Owners of 1:50 model excavators and material handlers want to change the tool on the stick. The range needs a two-shell clamshell grab for loose material, with a rotator. It is sold loose to adult collectors and should look like a working hydraulic tool, down to its rams and a hose at the rotator.

The owner poses it by finger. The shells must stay at any opening they are given, and the rotator must keep its heading. On the machine the grab should hang plumb; off the machine its mount should not flop about. It stands indoors on a shelf, is handled often, and is sometimes filled with dry sand for a diorama. A heavy grab would pull the model's boom down.

The maker casts metal collectors' models. Money for new dies is short, and assembly is bench work with small hand presses. It is a middle-priced accessory: cost matters, but a loose joint or a poor finish would not sell.

| Item | Target or limit |
|---|---|
| Yearly volume | 5,000 |
| Height, hanging upright | 80 mm at most |
| Width of the shells | 35 mm at most |
| Mass | 45 g at most |
| Opening between the lips | 40 mm at least |
| Filling | 25 g of dry sand, shells shut |
| Hand pull, straight down on the body or on either shell near its pivot | 10 N without damage |
| Rotation | endless |
| Shells, empty | hold any angle from shut to fully open |
| Hang across the stick | within 5° of plumb |
| Stick end (given) | 5.5 mm wide, rounded to 2.8 mm about its pin |
| Stick pin (given) | 1.2 mm diameter, made for 8.4 mm over the mount |

---

**What the hand and the sand ask for**

Nothing here is powered, so shells and rotator need a friction that a finger can beat and gravity cannot; at the mount the grab's weight must win. I expect a shell with its carrier to weigh about 14 g, with its centre of mass about 13 mm from the hinge. At worst it asks for 0.137 N × 13 mm = 1.8 N mm. I want about five times that, because friction in small parts scatters and fades.

The sand is kinder. The centre of each half lies outboard of its hinge, so the sand pulls the shells shut. The 10 N pull is the load on the pins and rivets.

**Two upright rams, one for each shell**

A single ram lying across the tops of the shells would be cheaper. It fixes only the sum of the two angles, so both shells could swing to one side together unless a timing link joined them. Two upright rams, one on each side of a central column, fix each shell by itself. They need no link, and one shell can bite deeper than the other. The price is that the owner brings the lips together by eye.

The hinges lie 6.8 mm apart. Each lip is 21.4 mm below its hinge, and at 68° open the outer lip edges stand 44 mm apart. The ram's lower eye sits 7.1 mm outboard of the hinge and 3.2 mm below it. It passes from below the hinge to above it, so the ram's lever is 6.3 mm shut, 6.7 mm fully open, and larger between. From pin to eye the ram measures 20.1 mm at full opening and 29.3 mm at the closing stop, a stroke of 9.2 mm. That length puts the upper ram pins 25 mm above the hinges. The column could end just above them, but it runs on for 7 mm more, because a longer pendulum hangs nearer to plumb.

**Where the friction lives**

Tight hinge rivets are the obvious brake. For 9 N mm, at a friction of 0.2 and a radius of about 1 mm on both faces of each lug, the two rivets of a shell would need some 22 N of clamping between them, held for years across painted faces. I put the drag in the ram instead. A soft TPE liner, 2.4 mm outside and 1.25 mm inside, sits in the barrel's mouth, and the 1.5 mm rod squeezes its wall by 22%. I estimate 1.4 N of drag; 1.4 × 6.3 = 8.8 N mm, five times the need. The hinges can then run free.

The rod always fills the liner. At the closing stop its tip is still 4.9 mm inside the barrel. A 0.6 mm vent lets the trapped air out at the barrel's pin.

**Stops**

Fully open, at 68°, the rod bottoms in its bore. The horns of the two shells then clear each other by 0.7 mm. At 72° only 0.1 mm would be left, and the play in the rams or a thick coat of paint could use that up. Past shut, each cross tube meets the flank of the column's foot at 5°. That would carry a lone lip 1.9 mm past the middle (21.7 mm × 5°), so with both shells shut the lips always touch first.

**A shell that comes on last**

Casting the shell and its hinge lugs in one would save a piece. But the side plate covers the axis of the rod pin, and no straight punch could reach that pin to peen it. So each shell has its own cross tube, 3.8 mm in diameter. Tube and ram are riveted in first, and the shell is then pushed on.

A key on each end of the tube slides into a groove in the side plate and sets the shell's angle. A knurled pin at each end locks it. With 5 N at each plate and about 10.5 mm to the hinge lug, the tube sees 52 N mm / 5.4 mm³ = 10 MPa.

**Rotator and hanger**

The rotator head is a disc under two cheeks. A steel pin passes through the disc and is pressed into the column until its shoulder lands, which leaves 0.15 mm of end play whatever the press force. An O-ring 2 x 0.8, squeezed 16% on the 2.15 mm journal, should drag with about 2 N mm. One shell fully open on an axis leaning 10° asks for 0.137 N × 16 mm × 0.17 = 0.4 N mm.

The hanger's fork takes the stick. Its gap is 5.8 mm, its holes 1.3 mm, and its crotch lies 3.2 mm from the pin's axis, against the stick's 2.8 mm radius. Its lower boss swings between the head's cheeks. A small O-ring of soft rubber, 50 Shore A, gives about 0.25 N mm there, enough to keep a loose hanger upright. Too much would hold the grab crooked: with the 0.5 N mm of a common 70 Shore A ring, 0.5 N mm / (0.39 N × 42 mm) is 0.03 rad, or 1.7°. The soft ring halves that.

**Castings and pins at 5,000 a year**

Six pieces are zinc die castings, painted dark grey: hanger, head, column, cross tube, shell and barrel. The same shell, tube and barrel serve left and right, so nine castings come from six patterns. Holes are drilled after casting, in line where they share a pin, so that 0.05 mm of play is enough. Eyes get at least 0.15 mm on each side for casting scatter and paint.

- The shell has 1 mm walls and needs no slides. Its core draws out through the closing face and forms the key grooves on the way.
- The column needs three slides, for the cheeks, the coves between its gussets and a core up its middle. That is the one costly die, and it replaces several joined pieces.
- The rods, pivot pins, shell pins and rotator pin are cold-headed from C10C steel. The liners are cut from extruded tube.

The pivot pins are shoulder rivets. A 1.5 mm journal carries the eye, and a 1 mm tenon is peened over the far ear only. The fork is never squeezed onto the eye.

Bought parts are four brass tubular rivets of 1.5 mm, two O-rings and a twin PVC cord for the hose. The hose is glued into a block on the head, which passes for the slewing motor. Because it ends there, the column below turns without limit.

**Order on the bench**

1. The head, with its O-ring, goes on the column. The rotator pin drops between the open cheeks and is pressed home.
2. One cross tube is riveted into the foot.
3. That side's liner is staked into its barrel, the rod pushed in, and the ram pinned at both ends. The other side follows in the same way.
4. The shells slide onto their keys and are pinned.
5. The hanger is pinned, and the hose glued in.

Nothing is meant to come apart again. A worn liner means drilling out pins.

**Check against the brief**

- Volume: the castings suit 5,000 a year, and the two sides share dies. The bench isn't shown to keep up: 16 joints a grab to press, peen or stake make 80,000 a year, and their time has to be worked out.
- Height: met, against 80 mm. The stack is 21.4 + 35.7 + 0.15 + 8.3 + 8.4 + 1.8 = 75.8 mm shut, and 76 mm with the lip at its lowest.
- Width: met, 31 mm over the shell pins' heads against 35.
- Mass: to be weighed. I estimate 41 g against 45.
- Opening: met, 44 mm between the outer lip edges and 42 mm between the inner ones, against 40.
- Sand: room not surely shown, tightness to be tested. The inside section is about 310 mm²; × 27.7 mm × 2 shells = 17 cm³, or 27 g at 1.6 g/cm³, heaped to the tops of the plates. Loosely poured, at 1.45 g/cm³, it is only 25 g, so a fill has to be weighed; if it falls short, plates and rim must rise. At the top the closing edges stand 0.3 mm apart; if fine sand leaks there, that relief must shrink.
- Pull of 10 N: to be tested. The hanger pin sees 10 × 4.9 / 4 = 12 N mm, or 37 MPa. Each hinge rivet bends with 5 N × 0.8 mm = 4 N mm, or 15 MPa, and twice that is still harmless when a shell leans on its stop. The rotator pin's grip in zinc needs a pull test.
- Rotation: met, endless. Whether the O-rings hold the heading and the loose mount is to be tested.
- Shells hold: to be tested. The margin of five rests on the estimated liner drag, which will fall as the TPE ages and wears. Below 1.8 / 6.3 = 0.3 N a shell can sink, so aged and worn liners have to be measured, and the bore tightened if need be.
- Plumb: to be tested. With both shells open alike I estimate 1°. Across the stick it is worst with one shell on its closing stop and the other about 60° open. Their centres then lie 6 mm and 13 mm outboard of the hinges, so the balance shifts by 14 / 40 × 7 mm = 2.45 mm on a lever of 42 mm. With the hanger's friction, (2.45 mm + 0.25 N mm / 0.39 N) / 42 mm is 0.074 rad, or 4.2° in all. A column 7 mm shorter and a ring with twice the drag would make it 6°. A loose hanger asks for only 0.007 N × 4 mm = 0.03 N mm, but so light a drag scatters, so both drag and lean have to be measured.
- Stick and pin: gap and holes met, with 0.15 mm beside the stick and 0.1 mm on the pin. The pin's length is open: the ears take up all its 8.4 mm before paint, so they must be thinned unless the given pin proves to have play there.
- Cost: not costed. Die money is short, so the six patterns, the column's slides and the bench time have to be priced before release.

One more weak spot remains. The play of rivet and pins adds up to about 0.15 mm at the ram, and 0.15 × 21.7 / 6.3 is 0.5 mm at the lip. A loose joint would not sell, so this stays open: if samples feel slack, the holes must be reamed closer to the pins.

design.py (build123d, millimetres) builds the pieces and their assembly, and ends with product, the parts list, where each made piece names the folder of its shop programs. Its other words: bodies: what moves as one, the first standing still; joins: how the copies of a body hold; joints: a tree, each at 0 in the pose drawn; holds_by: the pair that keeps a setting, or hand, or load; flexible: thin and springy; stops: copies that meet at the end of a range; loops: pins that close a linkage; order: each copy with the way it comes from, and how far; show: about six seconds of the product at work; stands: false if it is held, hung or bolted down; mounted: what a wall, door or bench holds; set: formed after fitting; part_of: the larger machine; carries: the load of its use; yearly: how many are made in a year; spec: the ratings, loads, sizes and flows of such a product; drives: what moves each axis; tools: tool points with their payload.

FILE: design.py
"""Two-shell clamshell grab for a 1:50 model excavator: die-cast zinc, posed by hand."""
from math import acos, atan2, cos, degrees, hypot, pi, radians, sin, tan

from build123d import *


# ---- pose and travel, in degrees; the shells count from shut
LEFT_OPEN, RIGHT_OPEN = 24.5, 30
FULL_OPEN = 68  # the rods bottom 0.7 before the horns meet, at a lip gap of 44
OVERRUN = 5  # past shut, a cross tube meets the cheeks of the foot; so the lips always meet first
SWING = 108.5  # the hanger's ears meet the disc
HINGE_Z = 20.9  # height of the shell hinges, with the left lip on the floor

# ---- castings in general
EDGE = 0.35  # rounding of cast edges
SMALL_EDGE, END_EDGE = 0.3, 0.2  # on gussets, bands and tongues; on the ends of bosses
BLEND = 0.25  # where ears, lugs and gussets join
CORNER = 0.4  # inside corners of walls
DRAFT, PLATE_DRAFT, ROOM_DRAFT, CORE_DRAFT, RECESS_DRAFT = 1, 0.7, 1.2, 2, 5
SIDE_PLAY = 0.15  # at least, on each side of an eye in its fork: 0.1 for the casting and two coats of paint
DRILL_POINT = 118
LEAD_IN = 0.2  # 90 degree countersink where a pin, a rivet or the liner goes in

# ---- pins and rivets
PIN_D, PIN_CHAMFER, PIN_PROUD = 1.5, 0.15, 0.1  # pivot pins: shoulder rivets, whose plain end stands on the anvil
PIN_HOLE = 1.55  # in the near ear of a fork and in the eye
NOSE, NOSE_L = 0.08, 0.25  # the shoulder's lead-in
TENON_D, TENON_HOLE = 1, 1.05  # goes through the far ear, and fills its hole once it is peened
PEEN_D = 1.6  # the peened head, in a countersink
SHELL_PIN_D, SHELL_PIN_HOLE, SHELL_PIN_L = 1.5, 1.4, 4.5  # knurled, in plate and tube
SHELL_PIN_HEAD, SHELL_PIN_SINK = 1.8, 2  # the head stops in a countersink of the plate
PIN_LEAD = 0.4  # taper at the tip of a knurled pin
RIVET_D, RIVET_WALL = 1.5, 0.25  # tubular rivets DIN 7340
RIVET_HEAD_D, RIVET_ROLL_D, RIVET_RIM = 2.5, 2.1, 0.3
RIVET_SEAT, RIVET_HOLE = 1.5, 1.55  # a push fit in the column, a running fit in the lug
RIVET_PLAY = 0.1  # end play, half of which the paint takes; the rivets are rolled to a depth stop

# ---- column; its origin lies midway between the shell hinges
HINGE_X = 3.4
COLUMN_D, COLUMN_TOP = 5.6, 35.7  # 7 more than the rams need, so that the grab hangs nearer to plumb
BEAM_R, BEAM_Z = 2.9, 6.1
SEAM_W, SEAM_T = 0.7, 0.04  # the dressed parting seam along the shaft
CHEEK_IN, CHEEK_OUT = 4.5, 5.8
CHEEK_BOTTOM = -4.3  # the cheeks reach down between the cross tubes, as their closing stop
BOSS_R, BOSS_OUT = 1.5, 7.2
GUSSET_ANGLE, GUSSET_T, GUSSET_REACH, GUSSET_FOOT, GUSSET_TOP = 30, 0.8, 4.7, 8, 18
RAM_X, RAM_Z = 4.7, 25
EAR_R, EAR_ROOT, EAR_IN, EAR_OUT = 1.6, 2, 0.95, 2.35
CORE_D, CORE_DEPTH = 3.6, 14  # cored out from under the beam
SPIGOT_HOLE, SPIGOT_SINK, SPIGOT_DEPTH = 1.3, 1.5, 6.5  # takes the rotator pin

# ---- rotator head; its origin is the middle of the disc's underside
HEAD_GAP = 0.15  # end play, with 0.05 for paint; the rotator pin is pressed home to its shoulder
DISC_D, DISC_T = 10.4, 2.2
BLOCK_END, BLOCK_W, BLOCK_Z, BLOCK_T, BLOCK_CORNER = 9.1, 5, 1.4, 2.1, 0.7
YOKE_IN, YOKE_OUT, YOKE_R, YOKE_FOOT, YOKE_LEAN = 1.8, 3.1, 1.6, 3.7, 5
SWING_Z = 8.3
HOSE_X, HOSE_HOLE = 7.8, 1.2
JOURNAL_D, JOURNAL_HOLE = 2.15, 2.2
SHOULDER_D, JOURNAL_LEAD = 1.9, 0.35  # the pin's flat shoulder, and the taper that opens the O-ring
RING_BORE, RING_CORD = 2, 0.8  # O-ring on the journal, which gives the rotator about 2 N mm of drag
RING_ROOM_D, RING_ROOM_H = 3.5, 1  # its gland: 16% squeeze, 3% on its outside, 70% full
RING_LEAD, RING_LEAD_ANGLE = 0.3, 30
CAP_D, CAP_T, CAP_ROOM_D = 3, 0.6, 3.3  # head of the rotator pin, flush in its counterbore
SPIGOT_D, SPIGOT_L = 1.4, 5.5  # knurled end of the rotator pin

# ---- hanger; its origin lies on the swing axis
FORK_Z, FORK_R, FORK_HOLE = 8.4, 1.8, 1.3  # would take a pin of 1.2
FORK_IN, FORK_OUT = 2.9, 4.2
CROTCH_Z, SHOULDER_Z, NECK_Z, SHOULDER_R = 5.2, 4.4, 2.9, 1.2
NECK_R, NECK_T, HUB_R = 1.5, 2.4, 1.7
DRAG_BORE, DRAG_CORD = 1.4, 0.5  # O-ring of 50 Shore A on the hanger pin: about 0.25 N mm of drag keeps the loose hanger upright
DRAG_ROOM_D, DRAG_ROOM_H, DRAG_SINK = 2.35, 0.6, 2.6  # its gland in one end of the hub: 15% squeeze

# ---- shell and cross tube; the origin lies on the hinge, the shell is shut, +x is outward
PLATE_Y, WALL, BAND_T, BACK_EDGE = 15.1, 1, 0.35, 0.6
LIP_Z, KNEE_Z = -21.4, -3.8
KNEE_RELIEF = 0.15  # the closing edges stand back at the top, so that the lips meet first
BELLY, BELLY_R = (12.2, -20.7), 20
RIM = (20.9, -6.5)
RIM_DROP, RIM_RAMP = 0.2, 0.8  # the back's rim lies lower than the side plates
HORN_BACK, HORN_FRONT = (6.2, -1.6), (0.9, -1.2)
HORN, HORN_R = (3.2, 3.3), 1.2
BEVEL_Z, BEVEL, BEVEL_LEAN = 2.2, 6.5, 15  # the band thins toward the horn's tip
BAND_X, BAND_KNEE, BAND_TOP = 1.1, -8.4, (8.6, -1.4)
TUBE, TUBE_D = (2.7, -3), 3.8
KEY_L, KEY_W, KEY_R, KEY_DEPTH = 4, 3.1, 0.5, 0.4  # a key on each end of the tube, in a groove of the plate
KEY_PLAY, KEY_FLARE = 0.05, 2  # its play on every face, which two coats of paint take up, and the groove's lead-in
TUBE_CLEAR, TUBE_HOLE = 0.2, 4.2  # between the tube's round end and the plate; depth of the pin's hole
LUG_R, LUG_T = 1.7, 1.2
ROD_EYE, ROD_LUG_OUT = (7.1, -3.2), 2

# ---- ram; the barrel's origin is its pin, the rod's is its eye
BARREL_D, BARREL_TOP, BARREL_L, BARREL_EDGE = 3.6, 2.4, 17.1, 0.5
COLLAR_D, COLLAR_L = 4, 1.8
TONGUE_R, TONGUE_T = 1.6, 1.5
ROD_D, EYE_R, EYE_T = 1.5, 1.65, 1.56
BORE_D, BORE_END = 1.6, 3.2  # at the closing stop 4.9 of the rod is still in the barrel, and 2.1 in this bore
SEAT_D, SEAT_DEPTH = 2.4, 2.5  # takes the liner
MOUTH_D, MOUTH_T, BEAD_D = 1.9, 0.35, 3.2  # a lip, staked in over the liner from a cast bead
LINER_D, LINER_BORE, LINER_L = SEAT_D, 1.25, 1.5  # TPE of 40 Shore A: it slips into its seat, and the rod squeezes it by 22%
LINER_DRAG = 1.4  # N on the rod, or 9 N mm at the hinge: five times what the shell's weight asks
ROD_TIP = 0.3  # chamfer
VENT_D = 0.6  # lets the air behind the rod out through the play of the barrel's pin

# ---- twin hose, from the underside of the block through these x and z
STRAND_D, STRAND_PITCH, STRAND_TURN = 0.6, 0.55, 40
HOSE_RUN = [(-HOSE_X, 4.2), (-9.8, 7.6), (-21.5, 5.9), (-34, 8.6)]
HOSE_BENDS = [2, 2.8, 25]


def slope(angle):
    return tan(radians(angle))


def swung(point, angle):
    """A point of the shell, seen from the hinge, with the shell open by that angle."""
    a = radians(angle)
    return point[0] * cos(a) - point[1] * sin(a), point[0] * sin(a) + point[1] * cos(a)


def ram(angle):
    """Length of a ram from pin to pin, and its lean from plumb."""
    x, z = swung(ROD_EYE, angle)
    out, down = HINGE_X + x - RAM_X, RAM_Z - z
    return hypot(out, down), degrees(atan2(out, down))


HEAD_Z = HINGE_Z + COLUMN_TOP + HEAD_GAP
HANGER_Z = HEAD_Z + SWING_Z
HUB_HALF = YOKE_IN + (SWING_Z - HUB_R - DISC_T) * slope(DRAFT) - SIDE_PLAY
JOURNAL_L = HEAD_GAP + DISC_T - CAP_T
LUG_OUT = CHEEK_IN - 2 * LUG_R * slope(DRAFT) - SIDE_PLAY
LUG_IN = LUG_OUT - LUG_T
RIVET_GRIP = BOSS_OUT - LUG_IN + RIVET_PLAY
TUBE_END = PLATE_Y - WALL - (TUBE[0] + HINGE_X) * slope(ROOM_DRAFT) + KEY_DEPTH
BAND_Y = PLATE_Y + BAND_T
SHELL_PIN_Y = BAND_Y - (TUBE[0] + HINGE_X) * slope(PLATE_DRAFT)
RIM_HALF = PLATE_Y - WALL - (RIM[0] + HINGE_X) * slope(ROOM_DRAFT) - CORNER - 0.1
KNEE = (KNEE_RELIEF - HINGE_X, KNEE_Z)
ROD_L = ram(FULL_OPEN)[0] - BORE_END + ((BORE_D - ROD_D) / 2 + ROD_TIP) / slope(DRILL_POINT / 2)
# The bead holds the metal of the lip, and makes up for its own countersink
BEAD_H = (MOUTH_T * (SEAT_D**2 - MOUTH_D**2) + 2 * LEAD_IN**2 * (SEAT_D + 2 * LEAD_IN / 3)) / (BEAD_D**2 - SEAT_D**2)
# Each fork at its pin: from the middle to the inner and to the outer face of an ear.
YOKE_THINNING = (SWING_Z - DISC_T) * slope(DRAFT)
HANGER_FORK = (YOKE_IN + YOKE_THINNING, YOKE_OUT - YOKE_THINNING)
BARREL_FORK = (EAR_IN, EAR_OUT)
ROD_FORK = (EYE_T / 2 + SIDE_PLAY, ROD_LUG_OUT)


def tangent(point, centre, radius, side):
    """Where a line from the point touches the circle; side 1 lies anticlockwise from the point."""
    dx, dz = point[0] - centre[0], point[1] - centre[1]
    a = atan2(dz, dx) + side * acos(radius / hypot(dx, dz))
    return centre[0] + radius * cos(a), centre[1] + radius * sin(a)


def lug_outline(root, root_half, tip, radius):
    """A lug in the XZ plane: root_half to each side of the root, round about the tip."""
    way = Vector(tip[0] - root[0], tip[1] - root[1]).normalized()
    left, right = [(root[0] - s * root_half * way.Y, root[1] + s * root_half * way.X) for s in (1, -1)]
    with BuildSketch(Plane.XZ) as outline:
        with BuildLine():
            a, b = tangent(left, tip, radius, -1), tangent(right, tip, radius, 1)
            Polyline(a, left, right, b)
            ThreePointArc(b, (tip[0] + radius * way.X, tip[1] + radius * way.Y), a)
        make_face()
    return outline.sketch


def rim_edges(part, axis):
    """The edges of the broad faces that look along the axis."""
    broad = [f for f in part.faces().filter_by(GeomType.PLANE) if abs(f.normal_at().dot(axis.direction)) > 0.99]
    return ShapeList(e for f in broad for e in f.edges())


def sharp_edges(part, inside=False):
    """The outside edges of a part, or its inside corners, that aren't rounded yet."""
    faces_at, found = {}, ShapeList()
    for face in part.faces():
        for edge in face.edges():
            faces_at.setdefault(edge, []).append(face)
    for edge, faces in faces_at.items():
        middle = edge.position_at(0.5)
        a, b = faces[0].normal_at(middle), faces[-1].normal_at(middle)
        if a.get_angle(b) > 8 and part.solid().is_inside(middle + (a - b).normalized() * 0.03) == inside:
            found.append(edge)
    return found


def drafted_slab(plane, inner, outer, angle=DRAFT):
    """A slab from y = inner to y = outer at the plane's origin, which thins along the plane's x."""
    reach = 30
    lean = reach * slope(angle)
    with BuildPart() as slab:
        with BuildSketch(plane):
            Polygon((-reach, inner - lean), (reach, inner + lean), (reach, outer - lean), (-reach, outer + lean), align=None)
        extrude(amount=reach, both=True)
    return slab.part


def turned_volume(profile):
    """Volume of a profile of (r, z) about the z axis."""
    return abs(sum(pi * (r * r + r * s + s * s) * (b - a) / 3 for (r, a), (s, b) in zip(profile, profile[1:])))


def drill_way(start, along, d, depth, sink):
    """What a twist drill takes out, to that depth at its full diameter, under a 90 degree countersink of the diameter sink."""
    mouth = [(0, -LEAD_IN), (sink / 2, -LEAD_IN), (sink / 2, 0), (d / 2, (sink - d) / 2)] if sink else [(0, 0), (d / 2, 0)]
    with BuildPart() as way:
        with BuildSketch(Plane.XZ):
            Polygon(*mouth, (d / 2, depth), (0, depth + d / 2 / slope(DRILL_POINT / 2)), align=None)
        revolve(axis=Axis.Z)
    return way.part.moved(Location(Plane(start, z_dir=along)))


def drill_ways(holes):
    """A hole is (start, along, diameter, depth, countersink or None)."""
    return [drill_way(*hole) for hole in holes]


def cross_hole(middle, along, half, d, both=False):
    """A hole through what is 2 x half wide, with a lead-in where the drill enters, or at both ends."""
    a, b, way = Vector(middle) - Vector(along) * half, Vector(middle) + Vector(along) * half, Vector(along)
    return [(a, way, d, 2 * half + 0.5, d + 2 * LEAD_IN)] + [(b, -way, d, 2 * LEAD_IN, d + 2 * LEAD_IN)] * both


def fork_holes(middle, along, fork):
    """For a pivot pin that comes in that way: both ears are drilled in line for its tenon, and the near one is then opened out."""
    near, far, way = Vector(middle) - Vector(along) * fork[1], Vector(middle) + Vector(along) * fork[1], Vector(along)
    return [(far, -way, TENON_HOLE, 2 * fork[1] + 0.5, PEEN_D), (near, way, PIN_HOLE, fork[1], PIN_HOLE + 2 * LEAD_IN)]


# ---------------------------------------------------------------- column


def make_foot():
    """A round beam with a round-topped cheek, slightly wider at the foot, at each end, and a boss for each hinge rivet. The cheeks' flanks stop the cross tubes."""
    x, z = swung(TUBE, -OVERRUN)
    reach = BEAM_R + TUBE_D / 2
    out = (Vector(*tangent((HINGE_X + x, z), (0, BEAM_Z), reach, 1)) - Vector(0, BEAM_Z)) / reach  # square to the flank
    flank = (BEAM_R * out.X, BEAM_Z + BEAM_R * out.Y)
    toe = (flank[0] + (flank[1] - CHEEK_BOTTOM) * out.Y / out.X, CHEEK_BOTTOM)
    keel = (0, CHEEK_BOTTOM - toe[0] * slope(CORE_DRAFT))
    lean = HINGE_X * slope(DRAFT)
    gap = [(-2 * HINGE_X, CHEEK_IN + lean), (0, CHEEK_IN - lean), (2 * HINGE_X, CHEEK_IN + lean)]
    with BuildPart() as foot:
        with BuildSketch(Plane.XZ) as cheek:
            with BuildLine():
                Polyline(flank, toe, keel, (-toe[0], toe[1]), (-flank[0], flank[1]))
                ThreePointArc((-flank[0], flank[1]), (0, BEAM_Z + BEAM_R), flank)
            make_face()
            fillet(cheek.vertices().group_by(Axis.Y)[1], 2 * BLEND)
        extrude(amount=CHEEK_OUT, both=True)
        fillet(rim_edges(foot.part, Axis.Y), EDGE)
        with BuildPart() as bosses:
            with BuildSketch(Plane.XZ):
                with Locations((-HINGE_X, 0), (HINGE_X, 0)):
                    Circle(BOSS_R)
            extrude(amount=BOSS_OUT, both=True)
            fillet(rim_edges(bosses.part, Axis.Y), END_EDGE)
        fillet(sharp_edges(foot.part, inside=True), BLEND)
        with BuildPart(mode=Mode.SUBTRACT):  # the gap between the cheeks, drafted both ways from the parting
            with BuildSketch(Plane.XY.offset(BEAM_Z + 0.5)):
                Polygon([(x, -y) for x, y in gap] + gap[::-1], align=None)
            extrude(amount=2 * BEAM_Z, dir=(0, 0, -1))
            with BuildSketch(Plane.XZ):
                with Locations(Pos(0, BEAM_Z) * Rot(0, 0, 90)):
                    Circle(BEAM_R + 0.03)
            extrude(amount=CHEEK_OUT, both=True, mode=Mode.SUBTRACT)
    return foot.part


def make_gusset():
    with BuildPart() as gusset:
        with BuildSketch(Plane.YZ):
            Polygon((1, BEAM_Z), (GUSSET_REACH, BEAM_Z), (GUSSET_REACH, GUSSET_FOOT), (COLUMN_D / 2 - 0.3, GUSSET_TOP), (1, GUSSET_TOP), align=None)
        extrude(amount=GUSSET_T / 2, both=True)
        fillet([e for e in rim_edges(gusset.part, Axis.X) if e.center().Y > COLUMN_D / 2 + 0.2], SMALL_EDGE)
    return gusset.part


def make_ram_ear():
    with BuildPart() as ear:
        extrude(lug_outline((0.5, RAM_Z), EAR_ROOT, (RAM_X, RAM_Z), EAR_R), amount=COLUMN_D, both=True)
        add(drafted_slab(Plane((RAM_X, 0, 0)), EAR_IN, EAR_OUT), mode=Mode.INTERSECT)
        fillet([e for e in rim_edges(ear.part, Axis.Y) if e.center().X > 1], EDGE)
    return ear.part


def column_holes():
    holes = [((0, 0, COLUMN_TOP), (0, 0, -1), SPIGOT_HOLE, SPIGOT_DEPTH, SPIGOT_SINK)]
    for side in (-1, 1):
        holes += cross_hole((side * HINGE_X, 0, 0), (0, side, 0), BOSS_OUT, RIVET_SEAT)
        holes += fork_holes((side * RAM_X, 0, RAM_Z), (0, side, 0), BARREL_FORK)
    return holes


def make_column(drilled=True):
    gusset, ear = make_gusset(), make_ram_ear()
    with BuildPart() as column:
        add(make_foot())
        with BuildSketch(Plane.XY.offset(BEAM_Z)):  # shaft
            Circle(COLUMN_D / 2)
        extrude(amount=COLUMN_TOP - BEAM_Z)
        fillet(column.edges().sort_by(Axis.Z)[-1], END_EDGE)
        add([gusset.rotate(Axis.Z, half + side * GUSSET_ANGLE) for half in (0, 180) for side in (-1, 1)])
        add([e.rotate(Axis.Z, half) for e in (ear, ear.mirror(Plane.XZ)) for half in (0, 180)])
        fillet([e for e in sharp_edges(column.part, inside=True) if e.center().Z > BEAM_Z], BLEND)
        with BuildSketch(Plane.XY.offset(BEAM_Z)):  # seams
            with PolarLocations(COLUMN_D / 2 + SEAM_T, 2, start_angle=90):
                Polygon((0, -SEAM_W / 2), (0, SEAM_W / 2), (-BLEND, SEAM_W / 2 + 2 * BLEND), (-BLEND, -SEAM_W / 2 - 2 * BLEND), align=None)
        extrude(amount=COLUMN_TOP - BEAM_Z - 2 * END_EDGE)
        with BuildPart(mode=Mode.SUBTRACT) as core:
            with BuildSketch(Plane.XY.offset(BEAM_Z - BEAM_R - 0.1)):
                Circle(CORE_D / 2)
            extrude(amount=CORE_DEPTH, taper=CORE_DRAFT)
            fillet(core.edges().sort_by(Axis.Z)[-1], 1)
        if drilled:
            add(drill_ways(column_holes()), mode=Mode.SUBTRACT)
    return column.part


# ---------------------------------------------------------------- rotator and hanger


def make_yoke_cheek():
    lean = radians(YOKE_LEAN)
    foot, crown = (YOKE_FOOT, DISC_T - 0.4), (YOKE_R * cos(lean), SWING_Z + YOKE_R * sin(lean))
    with BuildPart() as cheek:
        with BuildSketch(Plane.YZ):
            with BuildLine():
                flank = TangentArc(crown, foot, tangent=(sin(lean), -cos(lean)))
                mirror(flank, about=Plane.YZ)
                ThreePointArc(crown, (0, SWING_Z + YOKE_R), (-crown[0], crown[1]))
                Line(foot, (-foot[0], foot[1]))
            make_face()
        extrude(amount=DISC_D / 2)
        add(drafted_slab(Plane((0, 0, DISC_T), x_dir=(0, 0, 1), z_dir=(0, 1, 0)), YOKE_IN, YOKE_OUT), mode=Mode.INTERSECT)
        fillet([e for e in rim_edges(cheek.part, Axis.X) if e.center().Z > DISC_T], EDGE)
    return cheek.part


def rotator_head_holes():
    return [((0, 0, DISC_T - CAP_T), (0, 0, -1), JOURNAL_HOLE, DISC_T, None),
            ((-HOSE_X, 0, BLOCK_Z + BLOCK_T), (0, 0, -1), HOSE_HOLE, BLOCK_T + 0.5, HOSE_HOLE + 2 * LEAD_IN),
            *fork_holes((0, 0, SWING_Z), (-1, 0, 0), HANGER_FORK)]


def make_rotator_head(drilled=True):
    cheek = make_yoke_cheek()
    with BuildPart() as head:
        with BuildSketch():  # disc
            Circle(DISC_D / 2)
        extrude(amount=DISC_T)
        fillet(head.edges().filter_by(GeomType.CIRCLE), EDGE)
        with BuildPart() as block:
            with BuildSketch(Plane.XY.offset(BLOCK_Z)) as plan:
                with Locations((-BLOCK_END, 0)):
                    Rectangle(BLOCK_END - (YOKE_IN + YOKE_OUT) / 2, BLOCK_W, align=(Align.MIN, Align.CENTER))
                fillet(plan.vertices().group_by(Axis.X)[0], BLOCK_CORNER)
            extrude(amount=BLOCK_T)
            fillet([e for e in rim_edges(block.part, Axis.Z) if e.center().X < -YOKE_OUT], EDGE)
        add([cheek, cheek.rotate(Axis.Z, 180)])
        fillet(sharp_edges(head.part, inside=True), BLEND)
        with BuildSketch(Plane.XZ):  # gland
            r, lean = RING_ROOM_D / 2, (RING_ROOM_H - RING_LEAD) / 2 * slope(DRAFT)
            Polygon((0, 0), (r + RING_LEAD * slope(RING_LEAD_ANGLE), 0), (r + lean, RING_LEAD), (r - lean, RING_ROOM_H), (0, RING_ROOM_H), align=None)
        revolve(axis=Axis.Z, mode=Mode.SUBTRACT)
        with BuildSketch(Plane.XY.offset(DISC_T - CAP_T)):
            Circle(CAP_ROOM_D / 2)
        extrude(amount=CAP_T + BLEND, taper=-RECESS_DRAFT, mode=Mode.SUBTRACT)
        if drilled:
            add(drill_ways(rotator_head_holes()), mode=Mode.SUBTRACT)
    return head.part


def hanger_holes():
    return [*cross_hole((0, 0, FORK_Z), (0, 1, 0), FORK_OUT, FORK_HOLE, both=True),
            *cross_hole((0, 0, 0), (1, 0, 0), HUB_HALF, PIN_HOLE),
            ((HUB_HALF, 0, 0), (-1, 0, 0), DRAG_ROOM_D, DRAG_ROOM_H, DRAG_SINK)]


def make_hanger(drilled=True):
    top, waist = FORK_Z + FORK_R + 1, (NECK_T / 2, SHOULDER_Z - 0.2)
    half = [(NECK_R, 0), (NECK_R, NECK_Z), (FORK_OUT, SHOULDER_Z), (FORK_OUT, top), (FORK_IN, top), (FORK_IN, CROTCH_Z)]
    flank = tangent(waist, (0, FORK_Z), FORK_R, 1)
    edge = [flank, waist, (NECK_T / 2, -NECK_R - 1)]
    with BuildPart() as hanger:
        with BuildSketch(Plane.YZ) as front:  # the Y
            with BuildLine():
                Polyline(half + [(-y, z) for y, z in reversed(half)])
                ThreePointArc((-NECK_R, 0), (0, -NECK_R), (NECK_R, 0))
            make_face()
            fillet([v for v in front.vertices() if 1 < v.Y < CROTCH_Z - 0.1], SHOULDER_R)
            fillet([v for v in front.vertices() if abs(v.Y - CROTCH_Z) < 0.01 and abs(abs(v.X) - FORK_IN) < 0.01], CORNER)
        extrude(amount=FORK_R + 1, both=True)
        with BuildSketch(Plane.XZ):  # the ears widen toward their holes
            with BuildLine():
                FilletPolyline(edge + [(-x, z) for x, z in reversed(edge)], radius=[6, 0.5, 0.5, 6])
                ThreePointArc((-flank[0], flank[1]), (0, FORK_Z + FORK_R), flank)
            make_face()
        extrude(amount=FORK_OUT + 1, both=True, mode=Mode.INTERSECT)
        fillet(sharp_edges(hanger.part), EDGE)
        with BuildPart() as hub:
            with BuildSketch(Plane.YZ):
                with Locations(Rot(0, 0, -90)):
                    Circle(HUB_R)
            extrude(amount=HUB_HALF, both=True)
            fillet(hub.edges().filter_by(GeomType.CIRCLE), END_EDGE)
        fillet(sharp_edges(hanger.part, inside=True), BLEND)
        if drilled:
            add(drill_ways(hanger_holes()), mode=Mode.SUBTRACT)
    return hanger.part


def rotator_pin_profile():
    """Radius and height from the tip to the head; z = 0 is the column's top."""
    spigot, journal, cap, top = SPIGOT_D / 2, JOURNAL_D / 2, CAP_D / 2, JOURNAL_L + CAP_T
    return [(0, -SPIGOT_L), (spigot - PIN_CHAMFER, -SPIGOT_L), (spigot, PIN_LEAD - SPIGOT_L), (spigot, 0), (SHOULDER_D / 2, 0),
            (journal, JOURNAL_LEAD), (journal, JOURNAL_L), (cap, JOURNAL_L), (cap, top - END_EDGE), (cap - END_EDGE, top), (0, top)]


def make_rotator_pin():
    # the knurl is drawn as a plain round over its crests
    with BuildPart() as pin:
        with BuildSketch(Plane.XZ):
            Polygon(rotator_pin_profile(), align=None)
        revolve(axis=Axis.Z)
    return pin.part


# ---------------------------------------------------------------- shells


def plate_outline():
    """The shell seen along its hinge."""
    front, back = tangent(HORN_FRONT, HORN, HORN_R, -1), tangent(HORN_BACK, HORN, HORN_R, 1)
    with BuildSketch(Plane.XZ) as outline:
        with BuildLine():
            FilletPolyline(front, HORN_FRONT, KNEE, (-HINGE_X, LIP_Z), radius=HORN_R)
            FilletPolyline((-HINGE_X, LIP_Z), BELLY, RIM, radius=BELLY_R)
            FilletPolyline(RIM, HORN_BACK, back, radius=HORN_R)
            ThreePointArc(back, (HORN[0], HORN[1] + HORN_R), front)
        make_face()
    return outline.sketch


def back_line(inset):
    """Lip, belly and rim of the shell's back, so far in from its outside, and run on at both ends."""
    lip, belly, rim = Vector(-HINGE_X, LIP_Z), Vector(*BELLY), Vector(*RIM)
    a, b = (belly - lip).normalized(), (rim - belly).normalized()
    up_a, up_b = Vector(-a.Y, a.X), Vector(-b.Y, b.X)
    points = lip - a * 3 + up_a * inset, belly + (up_a + up_b) * (inset / (1 + up_a.dot(up_b))), rim + b * 15 + up_b * inset
    return [(p.X, p.Y) for p in points]


def shell_wedge(half, draft=PLATE_DRAFT):
    """All within half of the shell's middle at the lip, narrowing outward with the draft."""
    return drafted_slab(Plane((-HINGE_X, 0, 0)), -half, half, draft)


def room_outline(inset):
    """All that lies inside the shell's back by that much or more."""
    lip, belly, rim = back_line(inset)
    with BuildSketch(Plane.XZ) as outline:
        with BuildLine():
            FilletPolyline(lip, belly, rim, radius=BELLY_R - inset)
            Polyline(rim, (lip[0], rim[1]), lip)
        make_face()
    return outline.sketch


def make_shell_room():
    with BuildPart() as room:
        extrude(room_outline(WALL), amount=PLATE_Y, both=True)
        add(shell_wedge(PLATE_Y - WALL, ROOM_DRAFT), mode=Mode.INTERSECT)
        fillet([e for e in rim_edges(room.part, Axis.Y) if e.center().X > -HINGE_X and e.center().Z < 0], CORNER)
    return room.part


def make_band():
    """The raised band along a closing edge, which runs up into the horn."""
    low, high = LIP_Z - 1, HORN[1] + HORN_R + 1
    crease = (HORN[0], BAND_Y - (HORN[0] + HINGE_X) * slope(PLATE_DRAFT), BEVEL_Z)
    bevel = Vector(slope(PLATE_DRAFT), 1, 0) + Vector(sin(radians(BEVEL_LEAN)), 0, cos(radians(BEVEL_LEAN))) * slope(BEVEL)
    with BuildPart() as band:
        extrude(plate_outline(), amount=-PLATE_Y - 1)
        with BuildSketch(Plane.XZ.offset(BACK_EDGE + 0.08 - PLATE_Y)):
            with BuildLine():
                FilletPolyline((BAND_X, low), (BAND_X, BAND_KNEE), BAND_TOP, radius=2)
                Polyline(BAND_TOP, (BAND_TOP[0], high), (-HINGE_X - 1, high), (-HINGE_X - 1, low), (BAND_X, low))
            make_face()
        extrude(amount=-2 * WALL, mode=Mode.INTERSECT)
        add(shell_wedge(BAND_Y), mode=Mode.INTERSECT)
        split(bisect_by=Plane(crease, z_dir=bevel), keep=Keep.BOTTOM)
        fillet([e for e in sharp_edges(band.part) if e.bounding_box().min.Y > PLATE_Y - WALL / 4], SMALL_EDGE)
    return band.part


def make_key_groove():
    """Takes the key of the cross tube, which stops at its end; it widens toward the closing edge, where the tube comes in."""
    half, snug, run = KEY_W / 2 + KEY_PLAY, KEY_L / 2 - KEY_R, TUBE[0] + HINGE_X + 1
    flare = (run - 1) * slope(KEY_FLARE)
    with BuildPart() as groove:
        with BuildSketch(Plane.XZ):
            with Locations(TUBE):
                RectangleRounded(KEY_L + 2 * KEY_PLAY, 2 * half, KEY_R + KEY_PLAY)
                Polygon((0, -half), (0, half), (-snug, half), (-run, half + flare), (-run, -half - flare), (-snug, -half), align=None)
        extrude(amount=PLATE_Y, both=True)
        add(shell_wedge(PLATE_Y - WALL + KEY_DEPTH + KEY_PLAY, ROOM_DRAFT), mode=Mode.INTERSECT)
    return groove.part


def make_rim_step():
    """Lowers the rim of the back between the side plates."""
    along = Vector(RIM[0] - HORN_BACK[0], 0, RIM[1] - HORN_BACK[1])
    top, low = (RIM_HALF, 0), (RIM_HALF - RIM_RAMP, -RIM_DROP)
    with BuildPart() as step:
        with BuildSketch(Plane((RIM[0], 0, RIM[1]), x_dir=(0, 1, 0), z_dir=along)):
            with BuildLine():
                rise = TangentArc(low, (RIM_HALF - RIM_RAMP / 2, -RIM_DROP / 2), tangent=(1, 0))
                TangentArc(rise @ 1, top, tangent=rise % 1)
                Line(top, (RIM_HALF, WALL))
                mirror(about=Plane.YZ)
                Line(low, (-low[0], low[1]))
                Line((RIM_HALF, WALL), (-RIM_HALF, WALL))
            make_face()
        extrude(amount=3 * WALL, both=True)
    return step.part


def shell_holes():
    return [((TUBE[0], end * SHELL_PIN_Y, TUBE[1]), (0, -end, 0), SHELL_PIN_HOLE, 2 * WALL, SHELL_PIN_SINK) for end in (-1, 1)]


def make_shell(drilled=True):
    band = make_band()
    with BuildPart() as shell:
        extrude(plate_outline(), amount=PLATE_Y + 1, both=True)
        add(shell_wedge(PLATE_Y), mode=Mode.INTERSECT)
        fillet([e for e in rim_edges(shell.part, Axis.Y) if e.center().X > EDGE - HINGE_X and e.center().Z < RIM[1]], BACK_EDGE)
        add([make_shell_room(), make_rim_step()], mode=Mode.SUBTRACT)
        fillet(sharp_edges(shell.part), EDGE)
        add([band, band.mirror(Plane.XZ)])
        add(make_key_groove(), mode=Mode.SUBTRACT)
        if drilled:
            add(drill_ways(shell_holes()), mode=Mode.SUBTRACT)
    return shell.part


def make_lug(tip, inner, outer, draft):
    with BuildPart() as lug:
        extrude(lug_outline(TUBE, TUBE_D / 2 - 0.1, tip, LUG_R), amount=-outer - 1)
        add(drafted_slab(Plane((0, 0, tip[1]), x_dir=(0, 0, 1), z_dir=(-1, 0, 0)), inner, outer, draft), mode=Mode.INTERSECT)
        fillet([e for e in rim_edges(lug.part, Axis.Y) if hypot(e.center().X - TUBE[0], e.center().Z - TUBE[1]) > 0.1], BLEND)
    return lug.part


def cross_tube_holes():
    return [*cross_hole((0, 0, 0), (0, 1, 0), LUG_OUT, RIVET_HOLE), *fork_holes((ROD_EYE[0], 0, ROD_EYE[1]), (0, 1, 0), ROD_FORK),
            *[((TUBE[0], end * TUBE_END, TUBE[1]), (0, -end, 0), SHELL_PIN_HOLE, TUBE_HOLE, SHELL_PIN_HOLE + 2 * LEAD_IN) for end in (-1, 1)]]


def make_cross_tube(drilled=True):
    lugs = [make_lug((0, 0), LUG_IN, LUG_OUT, PLATE_DRAFT), make_lug(ROD_EYE, *ROD_FORK, 0)]
    shoulder = TUBE_END - KEY_DEPTH - TUBE_CLEAR
    with BuildPart() as tube:
        with BuildSketch(Plane.XZ):
            with Locations(Pos(*TUBE) * Rot(0, 0, -120)):
                Circle(TUBE_D / 2)
        extrude(amount=shoulder, both=True)
        add(lugs + [lug.mirror(Plane.XZ) for lug in lugs])
        fillet(sharp_edges(tube.part, inside=True), BLEND)
        with BuildSketch(Plane.XZ.offset(shoulder), Plane.XZ.offset(-shoulder - WALL)):  # keys, whose ends lean as the grooves' floors do
            with Locations(TUBE):
                RectangleRounded(KEY_L, KEY_W, KEY_R)
        extrude(amount=WALL)
        add(shell_wedge(PLATE_Y - WALL + KEY_DEPTH, ROOM_DRAFT), mode=Mode.INTERSECT)
        if drilled:
            add(drill_ways(cross_tube_holes()), mode=Mode.SUBTRACT)
    return tube.part


def shell_pin_profile():
    """Radius and height from the tip to the head; z = 0 is the face of the plate."""
    r, head, sink, top = SHELL_PIN_D / 2, SHELL_PIN_HEAD / 2, SHELL_PIN_SINK / 2, PIN_PROUD
    return [(0, top - SHELL_PIN_L), (r - PIN_CHAMFER, top - SHELL_PIN_L), (r, top + PIN_LEAD - SHELL_PIN_L), (r, r - sink), (head, head - sink),
            (head, top - PIN_CHAMFER), (head - PIN_CHAMFER, top), (0, top)]


def make_shell_pin():
    # the knurl is drawn as a plain round over its crests
    with BuildPart() as pin:
        with BuildSketch(Plane.XZ):
            Polygon(shell_pin_profile(), align=None)
        revolve(axis=Axis.Z)
    return pin.part


# ---------------------------------------------------------------- rams


def barrel_holes():
    up, floor = (0, 0, 1), SEAT_DEPTH - BARREL_L
    return [((0, 0, -BARREL_L - BEAD_H), up, SEAT_D, BEAD_H + SEAT_DEPTH, SEAT_D + 2 * LEAD_IN), ((0, 0, floor), up, BORE_D, -BORE_END - floor, None),
            *cross_hole((0, 0, 0), (0, 1, 0), TONGUE_T / 2, PIN_HOLE, both=True), ((0, 0, -BORE_END), up, VENT_D, BORE_END, None)]


def make_barrel(drilled=True, staked=True):
    r, collar = BARREL_D / 2, COLLAR_D / 2
    end = Plane((0, 0, -BARREL_L))
    with BuildPart() as barrel:
        with BuildSketch(Plane.XZ) as section:
            Polygon((0, -BARREL_TOP), (0, -BARREL_L), (collar, -BARREL_L), (collar, COLLAR_L - BARREL_L),
                    (r, COLLAR_L + collar - r - BARREL_L), (r, -BARREL_TOP), align=None)
            levels = section.vertices().group_by(Axis.Y)
            fillet(levels[-1].sort_by(Axis.X)[-1], BARREL_EDGE)
            fillet(levels[0].sort_by(Axis.X)[-1], BLEND)
        revolve(axis=Axis.Z)
        with BuildPart() as tongue:
            extrude(lug_outline((0, -BARREL_TOP - 0.7), TONGUE_R - 0.05, (0, 0), TONGUE_R), amount=TONGUE_T / 2, both=True)
            fillet([e for e in rim_edges(tongue.part, Axis.Y) if e.center().Z > -BARREL_TOP], SMALL_EDGE)
        fillet([e for e in sharp_edges(barrel.part, inside=True) if e.center().Z > -BARREL_L / 2], BLEND)
        if not staked:
            with BuildSketch(end):
                Circle(BEAD_D / 2)
            extrude(amount=-BEAD_H)
        if drilled:
            add(drill_ways(barrel_holes()), mode=Mode.SUBTRACT)
        if staked:
            with BuildSketch(end):
                Circle(BEAD_D / 2)
                Circle(MOUTH_D / 2, mode=Mode.SUBTRACT)
            extrude(amount=MOUTH_T)
    return barrel.part


def make_friction_liner():
    # drawn at its free size
    with BuildPart() as liner:
        with BuildSketch():
            Circle(LINER_D / 2)
            Circle(LINER_BORE / 2, mode=Mode.SUBTRACT)
        extrude(amount=LINER_L)
    return liner.part


def piston_rod_holes():
    return cross_hole((0, 0, 0), (0, 1, 0), EYE_T / 2, PIN_HOLE, both=True)


def make_piston_rod():
    with BuildPart() as rod:
        with BuildSketch():
            Circle(ROD_D / 2)
        extrude(amount=ROD_L)
        chamfer(rod.edges().sort_by(Axis.Z)[-1], ROD_TIP)
        with BuildPart():  # the eye: a ball with two flats
            Sphere(EYE_R)
            Box(3 * EYE_R, EYE_T, 3 * EYE_R, mode=Mode.INTERSECT)
        add(drill_ways(piston_rod_holes()), mode=Mode.SUBTRACT)
    return rod.part


# ---------------------------------------------------------------- pivot pins


def pivot_pin_profile(fork, peened=True):
    """Radius and height from the plain end to the tenon; z = 0 is the middle of the fork. Shoulder and peened head clamp the far ear."""
    (inner, outer), r, hole, head = fork, PIN_D / 2, TENON_HOLE / 2, PEEN_D / 2
    end = outer + PIN_PROUD
    journal = [(0, -end), (r - PIN_CHAMFER, -end), (r, PIN_CHAMFER - end), (r, inner - NOSE_L), (r - NOSE, inner)]
    tail = [(hole, inner), (hole, outer - head + hole), (head, outer), (head - PIN_CHAMFER, end), (0, end)]
    if not peened:  # the same metal, as a straight tenon with a point
        t = TENON_D / 2
        point = turned_volume([(t, 0), (t - PIN_CHAMFER, PIN_CHAMFER)])
        tip = inner + (turned_volume(tail) - point) / (pi * t**2) + PIN_CHAMFER
        tail = [(t, inner), (t, tip - PIN_CHAMFER), (t - PIN_CHAMFER, tip), (0, tip)]
    return journal + tail


def make_pivot_pin(fork, peened=True):
    with BuildPart() as pin:
        with BuildSketch(Plane.XZ):
            Polygon(pivot_pin_profile(fork, peened), align=None)
        revolve(axis=Axis.Z)
    return pin.part


def make_hanger_pin():
    return make_pivot_pin(HANGER_FORK)


def make_barrel_pin():
    return make_pivot_pin(BARREL_FORK)


def make_rod_pin():
    return make_pivot_pin(ROD_FORK)


# ---------------------------------------------------------------- bought


def make_ring(bore, cord):
    # an O-ring is drawn at its free size
    with BuildPart() as ring:
        Torus((bore + cord) / 2, cord / 2)
    return ring.part


def make_o_ring():
    return make_ring(RING_BORE, RING_CORD)


def make_hanger_o_ring():
    return make_ring(DRAG_BORE, DRAG_CORD)


def make_hinge_rivet():
    """As set: the flange bears on z = 0, the rolled end on z = -RIVET_GRIP."""
    r, bore, end = RIVET_D / 2, RIVET_D / 2 - RIVET_WALL, -RIVET_GRIP - RIVET_RIM
    with BuildPart() as rivet:
        with BuildSketch(Plane.XZ) as section:
            Polygon((bore, end), (RIVET_ROLL_D / 2, end), (RIVET_ROLL_D / 2, -RIVET_GRIP), (r, -RIVET_GRIP), (r, 0),
                    (RIVET_HEAD_D / 2, 0), (RIVET_HEAD_D / 2, RIVET_RIM), (bore, RIVET_RIM), align=None)
            levels = section.vertices().group_by(Axis.Y)
            fillet(levels[0] + levels[-1], RIVET_WALL)
        revolve(axis=Axis.Z)
    return rivet.part


def make_hose():
    start = (-HOSE_X, 0, BLOCK_Z)
    with BuildPart() as hose:
        with BuildSketch(Plane(start)):
            with PolarLocations(STRAND_PITCH / 2, 2, start_angle=STRAND_TURN):
                Circle(STRAND_D / 2)
        with BuildLine() as path:
            FilletPolyline(start, *[(x, 0, z) for x, z in HOSE_RUN], radius=HOSE_BENDS)
        sweep(path=path.wire())
    return hose.part


# ---------------------------------------------------------------- assembly
# Each shell is keyed and pinned to its cross tube, which turns on two rivets in the column's foot and stops on its cheeks
# just past shut. The ram is pinned between column and tube; its liner drags on the rod and so keeps the shell where the hand
# leaves it. The column hangs from the head of the rotator pin, and an O-ring that drags on this pin keeps it where it is

SIDES = ((1, "left", -1, LEFT_OPEN), (2, "right", 1, RIGHT_OPEN))
PAINT = "#424345 paint"
PAYLOAD = 0.025


def side_place(side):
    """The column's frame, turned so that +x points out toward that side."""
    return Pos(0, 0, HINGE_Z) * Rot(0, 0, 90 - 90 * side)


def shell_place(side, angle):
    return side_place(side) * Pos(HINGE_X, 0, 0) * Rot(0, -angle, 0)


def barrel_place(side, angle):
    return side_place(side) * Pos(RAM_X, 0, RAM_Z) * Rot(0, -ram(angle)[1], 0)


def rod_place(side, angle):
    return barrel_place(side, angle) * Pos(0, 0, -ram(angle)[0])


def along_y(x, y, z):
    """Lays a pin's +z along +y, from that point."""
    return Pos(x, y, z) * Rot(-90, 0, 0)


def spot(place):
    return list(place.position)


def way(place, *direction):
    return list((place * Pos(*direction)).position - place.position)


def side_steps(n, name, side, angle):
    """One cross tube is riveted on, and its ram put together and pinned in. The pilot of the setting tool lines the holes up
    and leads each rivet in; the barrel is staked before the rod goes in."""
    out = way(barrel_place(side, angle), 0, 0, -1)
    return [
        {"put": [f"Cross tube-{n}"], "from": [side, 0, -0.5], "travel": 15},
        {"put": [f"Hinge rivet-{2 * n - 1}"], "from": [0, -side, 0], "travel": 6},
        {"put": [f"Hinge rivet-{2 * n}"], "path": [[0, -5 * side, 0], [0, 0, -10]]},
        {"group": f"{name} ram", "steps": [
            {"put": [f"Barrel-{n}"]},
            {"put": [f"Friction liner-{n}"], "from": out, "travel": 6},
            {"put": [f"Piston rod-{n}"], "from": out, "travel": 15}]},
        {"put": [f"@{name} ram"], "from": [side, 0, 0], "travel": 15},
        {"put": [f"Barrel pin-{n}"], "from": [0, -side, 0], "travel": 10},
        {"put": [f"Rod pin-{n}"], "from": [0, -side, 0], "travel": 20},
    ]

product = {
    "name": "Clamshell grab, 1:50 die-cast model",
    "yearly": 5000,
    "pieces": {
        "Hanger": {"folder": "hanger", "material": "zinc", "finish": PAINT},
        "Rotator head": {"folder": "rotator_head", "material": "zinc", "finish": PAINT},
        "Column": {"folder": "column", "material": "zinc", "finish": PAINT},
        "Cross tube": {"folder": "cross_tube", "material": "zinc", "finish": PAINT},
        "Shell": {"folder": "shell", "material": "zinc", "finish": PAINT},
        "Barrel": {"folder": "barrel", "material": "zinc", "finish": PAINT, "set": True},
        "Piston rod": {"folder": "piston_rod", "material": "cold-heading steel C10C", "finish": "chrome"},
        "Friction liner": {"folder": "friction_liner", "material": "TPE", "finish": "black plastic"},
        "Rotator pin": {"folder": "rotator_pin", "material": "cold-heading steel C10C", "finish": "blackened steel"},
        "Shell pin": {"folder": "shell_pin", "material": "cold-heading steel C10C", "finish": "zinc steel"},
        "Rod pin": {"folder": "rod_pin", "material": "cold-heading steel C10C", "finish": "zinc steel", "set": True},
        "Barrel pin": {"folder": "barrel_pin", "material": "cold-heading steel C10C", "finish": "zinc steel", "set": True},
        "Hanger pin": {"folder": "hanger_pin", "material": "cold-heading steel C10C", "finish": "zinc steel", "set": True},
        "O-ring": {"bought": f"ORING {RING_BORE}x{RING_CORD}"},
        "Hanger O-ring": {"bought": f"ORING {DRAG_BORE}x{DRAG_CORD}"},
        "Hinge rivet": {"bought": "tubular rivet 1.5 x 0.25 x 5, DIN 7340, brass", "material": "brass C260", "finish": "brass", "grams": 0.05, "set": True},
        "Hose": {"bought": "twin cord 2 x 0.6, soft PVC, black", "material": "PVC", "finish": "black plastic", "grams": 0.02, "flexible": True},
    },
    "bodies": {
        "hanger": ["Hanger-1", "Hanger O-ring-1"],
        "head": ["Rotator head-1", "O-ring-1", "Hanger pin-1", "Hose-1"],
        "column": ["Column-1", "Rotator pin-1", "Barrel pin-1", "Barrel pin-2", *[f"Hinge rivet-{k}" for k in (1, 2, 3, 4)]],
        **{f"{name} shell": [f"Shell-{n}", f"Cross tube-{n}", f"Rod pin-{n}", f"Shell pin-{2 * n - 1}", f"Shell pin-{2 * n}"] for n, name, *_ in SIDES},
        **{f"{name} barrel": [f"Barrel-{n}", f"Friction liner-{n}"] for n, name, *_ in SIDES},
        **{f"{name} rod": [f"Piston rod-{n}"] for n, name, *_ in SIDES},
    },
    "joins": [
        ["Hanger pin-1", "Rotator head-1", "stake"],
        ["Hose-1", "Rotator head-1", "glue"],
        ["Rotator pin-1", "Column-1", "press"],
        *[[f"Hinge rivet-{k}", "Column-1", "stake"] for k in (1, 2, 3, 4)],
        *[join for n in (1, 2) for join in (
            [f"Barrel pin-{n}", "Column-1", "stake"],
            [f"Barrel-{n}", f"Friction liner-{n}", "stake"],
            [f"Rod pin-{n}", f"Cross tube-{n}", "stake"],
            *[[f"Shell pin-{k}", f"{piece}-{n}", "press"] for k in (2 * n - 1, 2 * n) for piece in ("Shell", "Cross tube")])],
    ],
    "joints": [
        {"name": "swing", "type": "hinge", "on": "hanger", "moves": "head", "at": [0, 0, HANGER_Z], "axis": [1, 0, 0], "range": [-SWING, SWING],
         "holds_by": ["Hanger O-ring-1", "Hanger pin-1"]},
        {"name": "rotator", "type": "hinge", "on": "head", "moves": "column", "at": [0, 0, HEAD_Z], "axis": [0, 0, 1], "holds_by": ["O-ring-1", "Rotator pin-1"]},
        # The shells move one by one, each between stops of its own; with both shut, the lips meet before these
        *[joint for n, name, side, angle in SIDES for joint in (
            {"name": f"{name} shell", "type": "hinge", "on": "column", "moves": f"{name} shell", "at": spot(shell_place(side, angle)), "axis": [0, -side, 0],
             "range": [-OVERRUN - angle, FULL_OPEN - angle], "holds_by": [f"Friction liner-{n}", f"Piston rod-{n}"]},
            {"name": f"{name} barrel", "type": "hinge", "on": "column", "moves": f"{name} barrel", "at": spot(barrel_place(side, angle)), "axis": [0, -side, 0]},
            {"name": f"{name} rod", "type": "slide", "on": f"{name} barrel", "moves": f"{name} rod", "at": spot(rod_place(side, angle)),
             "axis": [side * sin(radians(ram(angle)[1])), 0, -cos(radians(ram(angle)[1]))],
             "range": [ram(FULL_OPEN)[0] - ram(angle)[0], ram(-OVERRUN)[0] - ram(angle)[0]], "holds_by": [f"Friction liner-{n}", f"Piston rod-{n}"]})],
    ],
    "loops": [{"between": [f"{name} rod", f"{name} shell"], "at": spot(rod_place(side, angle)), "axis": [0, 1, 0]} for _, name, side, angle in SIDES],
    "stops": [
        *[{"joint": "swing", "at": end, "between": ["Hanger-1", "Rotator head-1"]} for end in (-SWING, SWING)],
        *[stop for n, name, _, angle in SIDES for stop in (
            {"joint": f"{name} shell", "at": -OVERRUN - angle, "between": [f"Cross tube-{n}", "Column-1"]},
            {"joint": f"{name} shell", "at": FULL_OPEN - angle, "between": [f"Piston rod-{n}", f"Barrel-{n}"]})],
    ],
    "order": [
        {"put": ["Column-1"]},
        {"group": "rotator", "steps": [{"put": ["Rotator head-1"]}, {"put": ["O-ring-1"], "from": [0, 0, -1], "travel": 5}]},
        {"put": ["@rotator"], "from": [0, 0, 1], "travel": 10},
        {"put": ["Rotator pin-1"], "from": [0, 0, 1], "travel": 20},
        *[step for n, name, side, angle in SIDES for step in side_steps(n, name, side, angle)],
        # Each shell is pushed home on the keys of its tube, which line the holes up and set its angle
        *[step for n, name, side, angle in SIDES for step in (
            {"put": [f"Shell-{n}"], "from": way(shell_place(side, angle), 1, 0, 0), "travel": 25},
            {"put": [f"Shell pin-{2 * n - 1}"], "from": [0, -side, 0], "travel": 8},
            {"put": [f"Shell pin-{2 * n}"], "from": [0, side, 0], "travel": 8})],
        {"group": "hanger", "steps": [{"put": ["Hanger-1"]}, {"put": ["Hanger O-ring-1"], "from": [1, 0, 0], "travel": 5}]},
        {"put": ["@hanger"], "from": [0, 0, 1], "travel": 10},
        {"put": ["Hanger pin-1"], "from": [1, 0, 0], "travel": 12},
        {"put": ["Hose-1"], "from": [0, 0, 1], "travel": 15},
    ],
    "show": [
        {"move": {"left shell": FULL_OPEN - LEFT_OPEN, "right shell": FULL_OPEN - RIGHT_OPEN}, "seconds": 1},
        {"move": {"left shell": -LEFT_OPEN, "right shell": -RIGHT_OPEN}, "seconds": 1.2},
        {"move": {"rotator": 180, "swing": 20}, "seconds": 1.3},
        {"move": {"swing": -12}, "seconds": 0.7},
        {"move": {"swing": 0, "left shell": FULL_OPEN - LEFT_OPEN, "right shell": FULL_OPEN - RIGHT_OPEN}, "seconds": 1},
        {"move": {"rotator": 360, "left shell": 0, "right shell": 0}, "seconds": 1.2},
    ],
    "drives": [],  # a display model: it has no motor and no fluid, and every axis is moved by hand
    "stands": False,
    "mounted": ["Hanger-1"],
    "part_of": "1:50 model excavator",
    "tools": [{"on": "Column-1", "at": [0, 0, HINGE_Z], "payload_kg": PAYLOAD}],
    "carries": [{"on": ["Shell-1", "Shell-2"], "newtons": round(PAYLOAD * 9.81, 2)}],
    "spec": {
        "size": [None, None, 76],
        "grams": 41,
        "loads": [{"on": "Column-1", "newtons": 10, "way": [0, 0, -1]}, {"on": "Cross tube-1", "newtons": 10, "way": [0, 0, -1]}],
        "work": [{"drive": f"{name} shell", "by": "finger", "out": f"{name} rod", "travel": round(ram(-OVERRUN)[0] - ram(FULL_OPEN)[0], 1), "newtons": LINER_DRAG} for _, name, *_ in SIDES],
    },
}

if __name__ == "__main__":
    shell, tube, barrel, rod, liner, rivet = make_shell(), make_cross_tube(), make_barrel(), make_piston_rod(), make_friction_liner(), make_hinge_rivet()
    rod_pin, shell_pin, barrel_pin = make_rod_pin(), make_shell_pin(), make_barrel_pin()
    poses = [(side, angle) for _, _, side, angle in SIDES]
    assembly = Compound(children=[
        Location((0, 0, HANGER_Z)) * make_hanger(),  # Hanger-1
        Location((0, 0, HANGER_Z), (0, -90, 0)) * make_hanger_pin(),  # Hanger pin-1
        Location((HUB_HALF - DRAG_ROOM_H + DRAG_CORD / 2, 0, HANGER_Z), (0, 90, 0)) * make_hanger_o_ring(),  # Hanger O-ring-1
        Location((0, 0, HEAD_Z)) * make_rotator_head(),  # Rotator head-1
        Location((0, 0, HEAD_Z)) * make_hose(),  # Hose-1
        Location((0, 0, HINGE_Z)) * make_column(),  # Column-1
        Location((0, 0, HINGE_Z + COLUMN_TOP)) * make_rotator_pin(),  # Rotator pin-1
        Location((0, 0, HEAD_Z + RING_ROOM_H - RING_CORD / 2)) * make_o_ring(),  # O-ring-1
        *[shell_place(*pose) * shell for pose in poses],  # Shell
        *[shell_place(*pose) * tube for pose in poses],  # Cross tube
        *[shell_place(*pose) * along_y(ROD_EYE[0], 0, ROD_EYE[1]) * rod_pin for pose in poses],  # Rod pin
        *[shell_place(*pose) * Pos(TUBE[0], end * SHELL_PIN_Y, TUBE[1]) * Rot(-90 * end, 0, 0) * shell_pin for pose in poses for end in (-1, 1)],  # Shell pin
        *[side_place(side) * Pos(HINGE_X, y, 0) * Rot(90, 0, 0) * rivet for side, _ in poses for y in (-BOSS_OUT, BOSS_OUT - RIVET_GRIP)],  # Hinge rivet
        *[barrel_place(*pose) * barrel for pose in poses],  # Barrel
        *[barrel_place(*pose) * Pos(0, 0, MOUTH_T - BARREL_L) * liner for pose in poses],  # Friction liner
        *[side_place(side) * along_y(RAM_X, 0, RAM_Z) * barrel_pin for side, _ in poses],  # Barrel pin
        *[rod_place(*pose) * rod for pose in poses],  # Piston rod
    ])
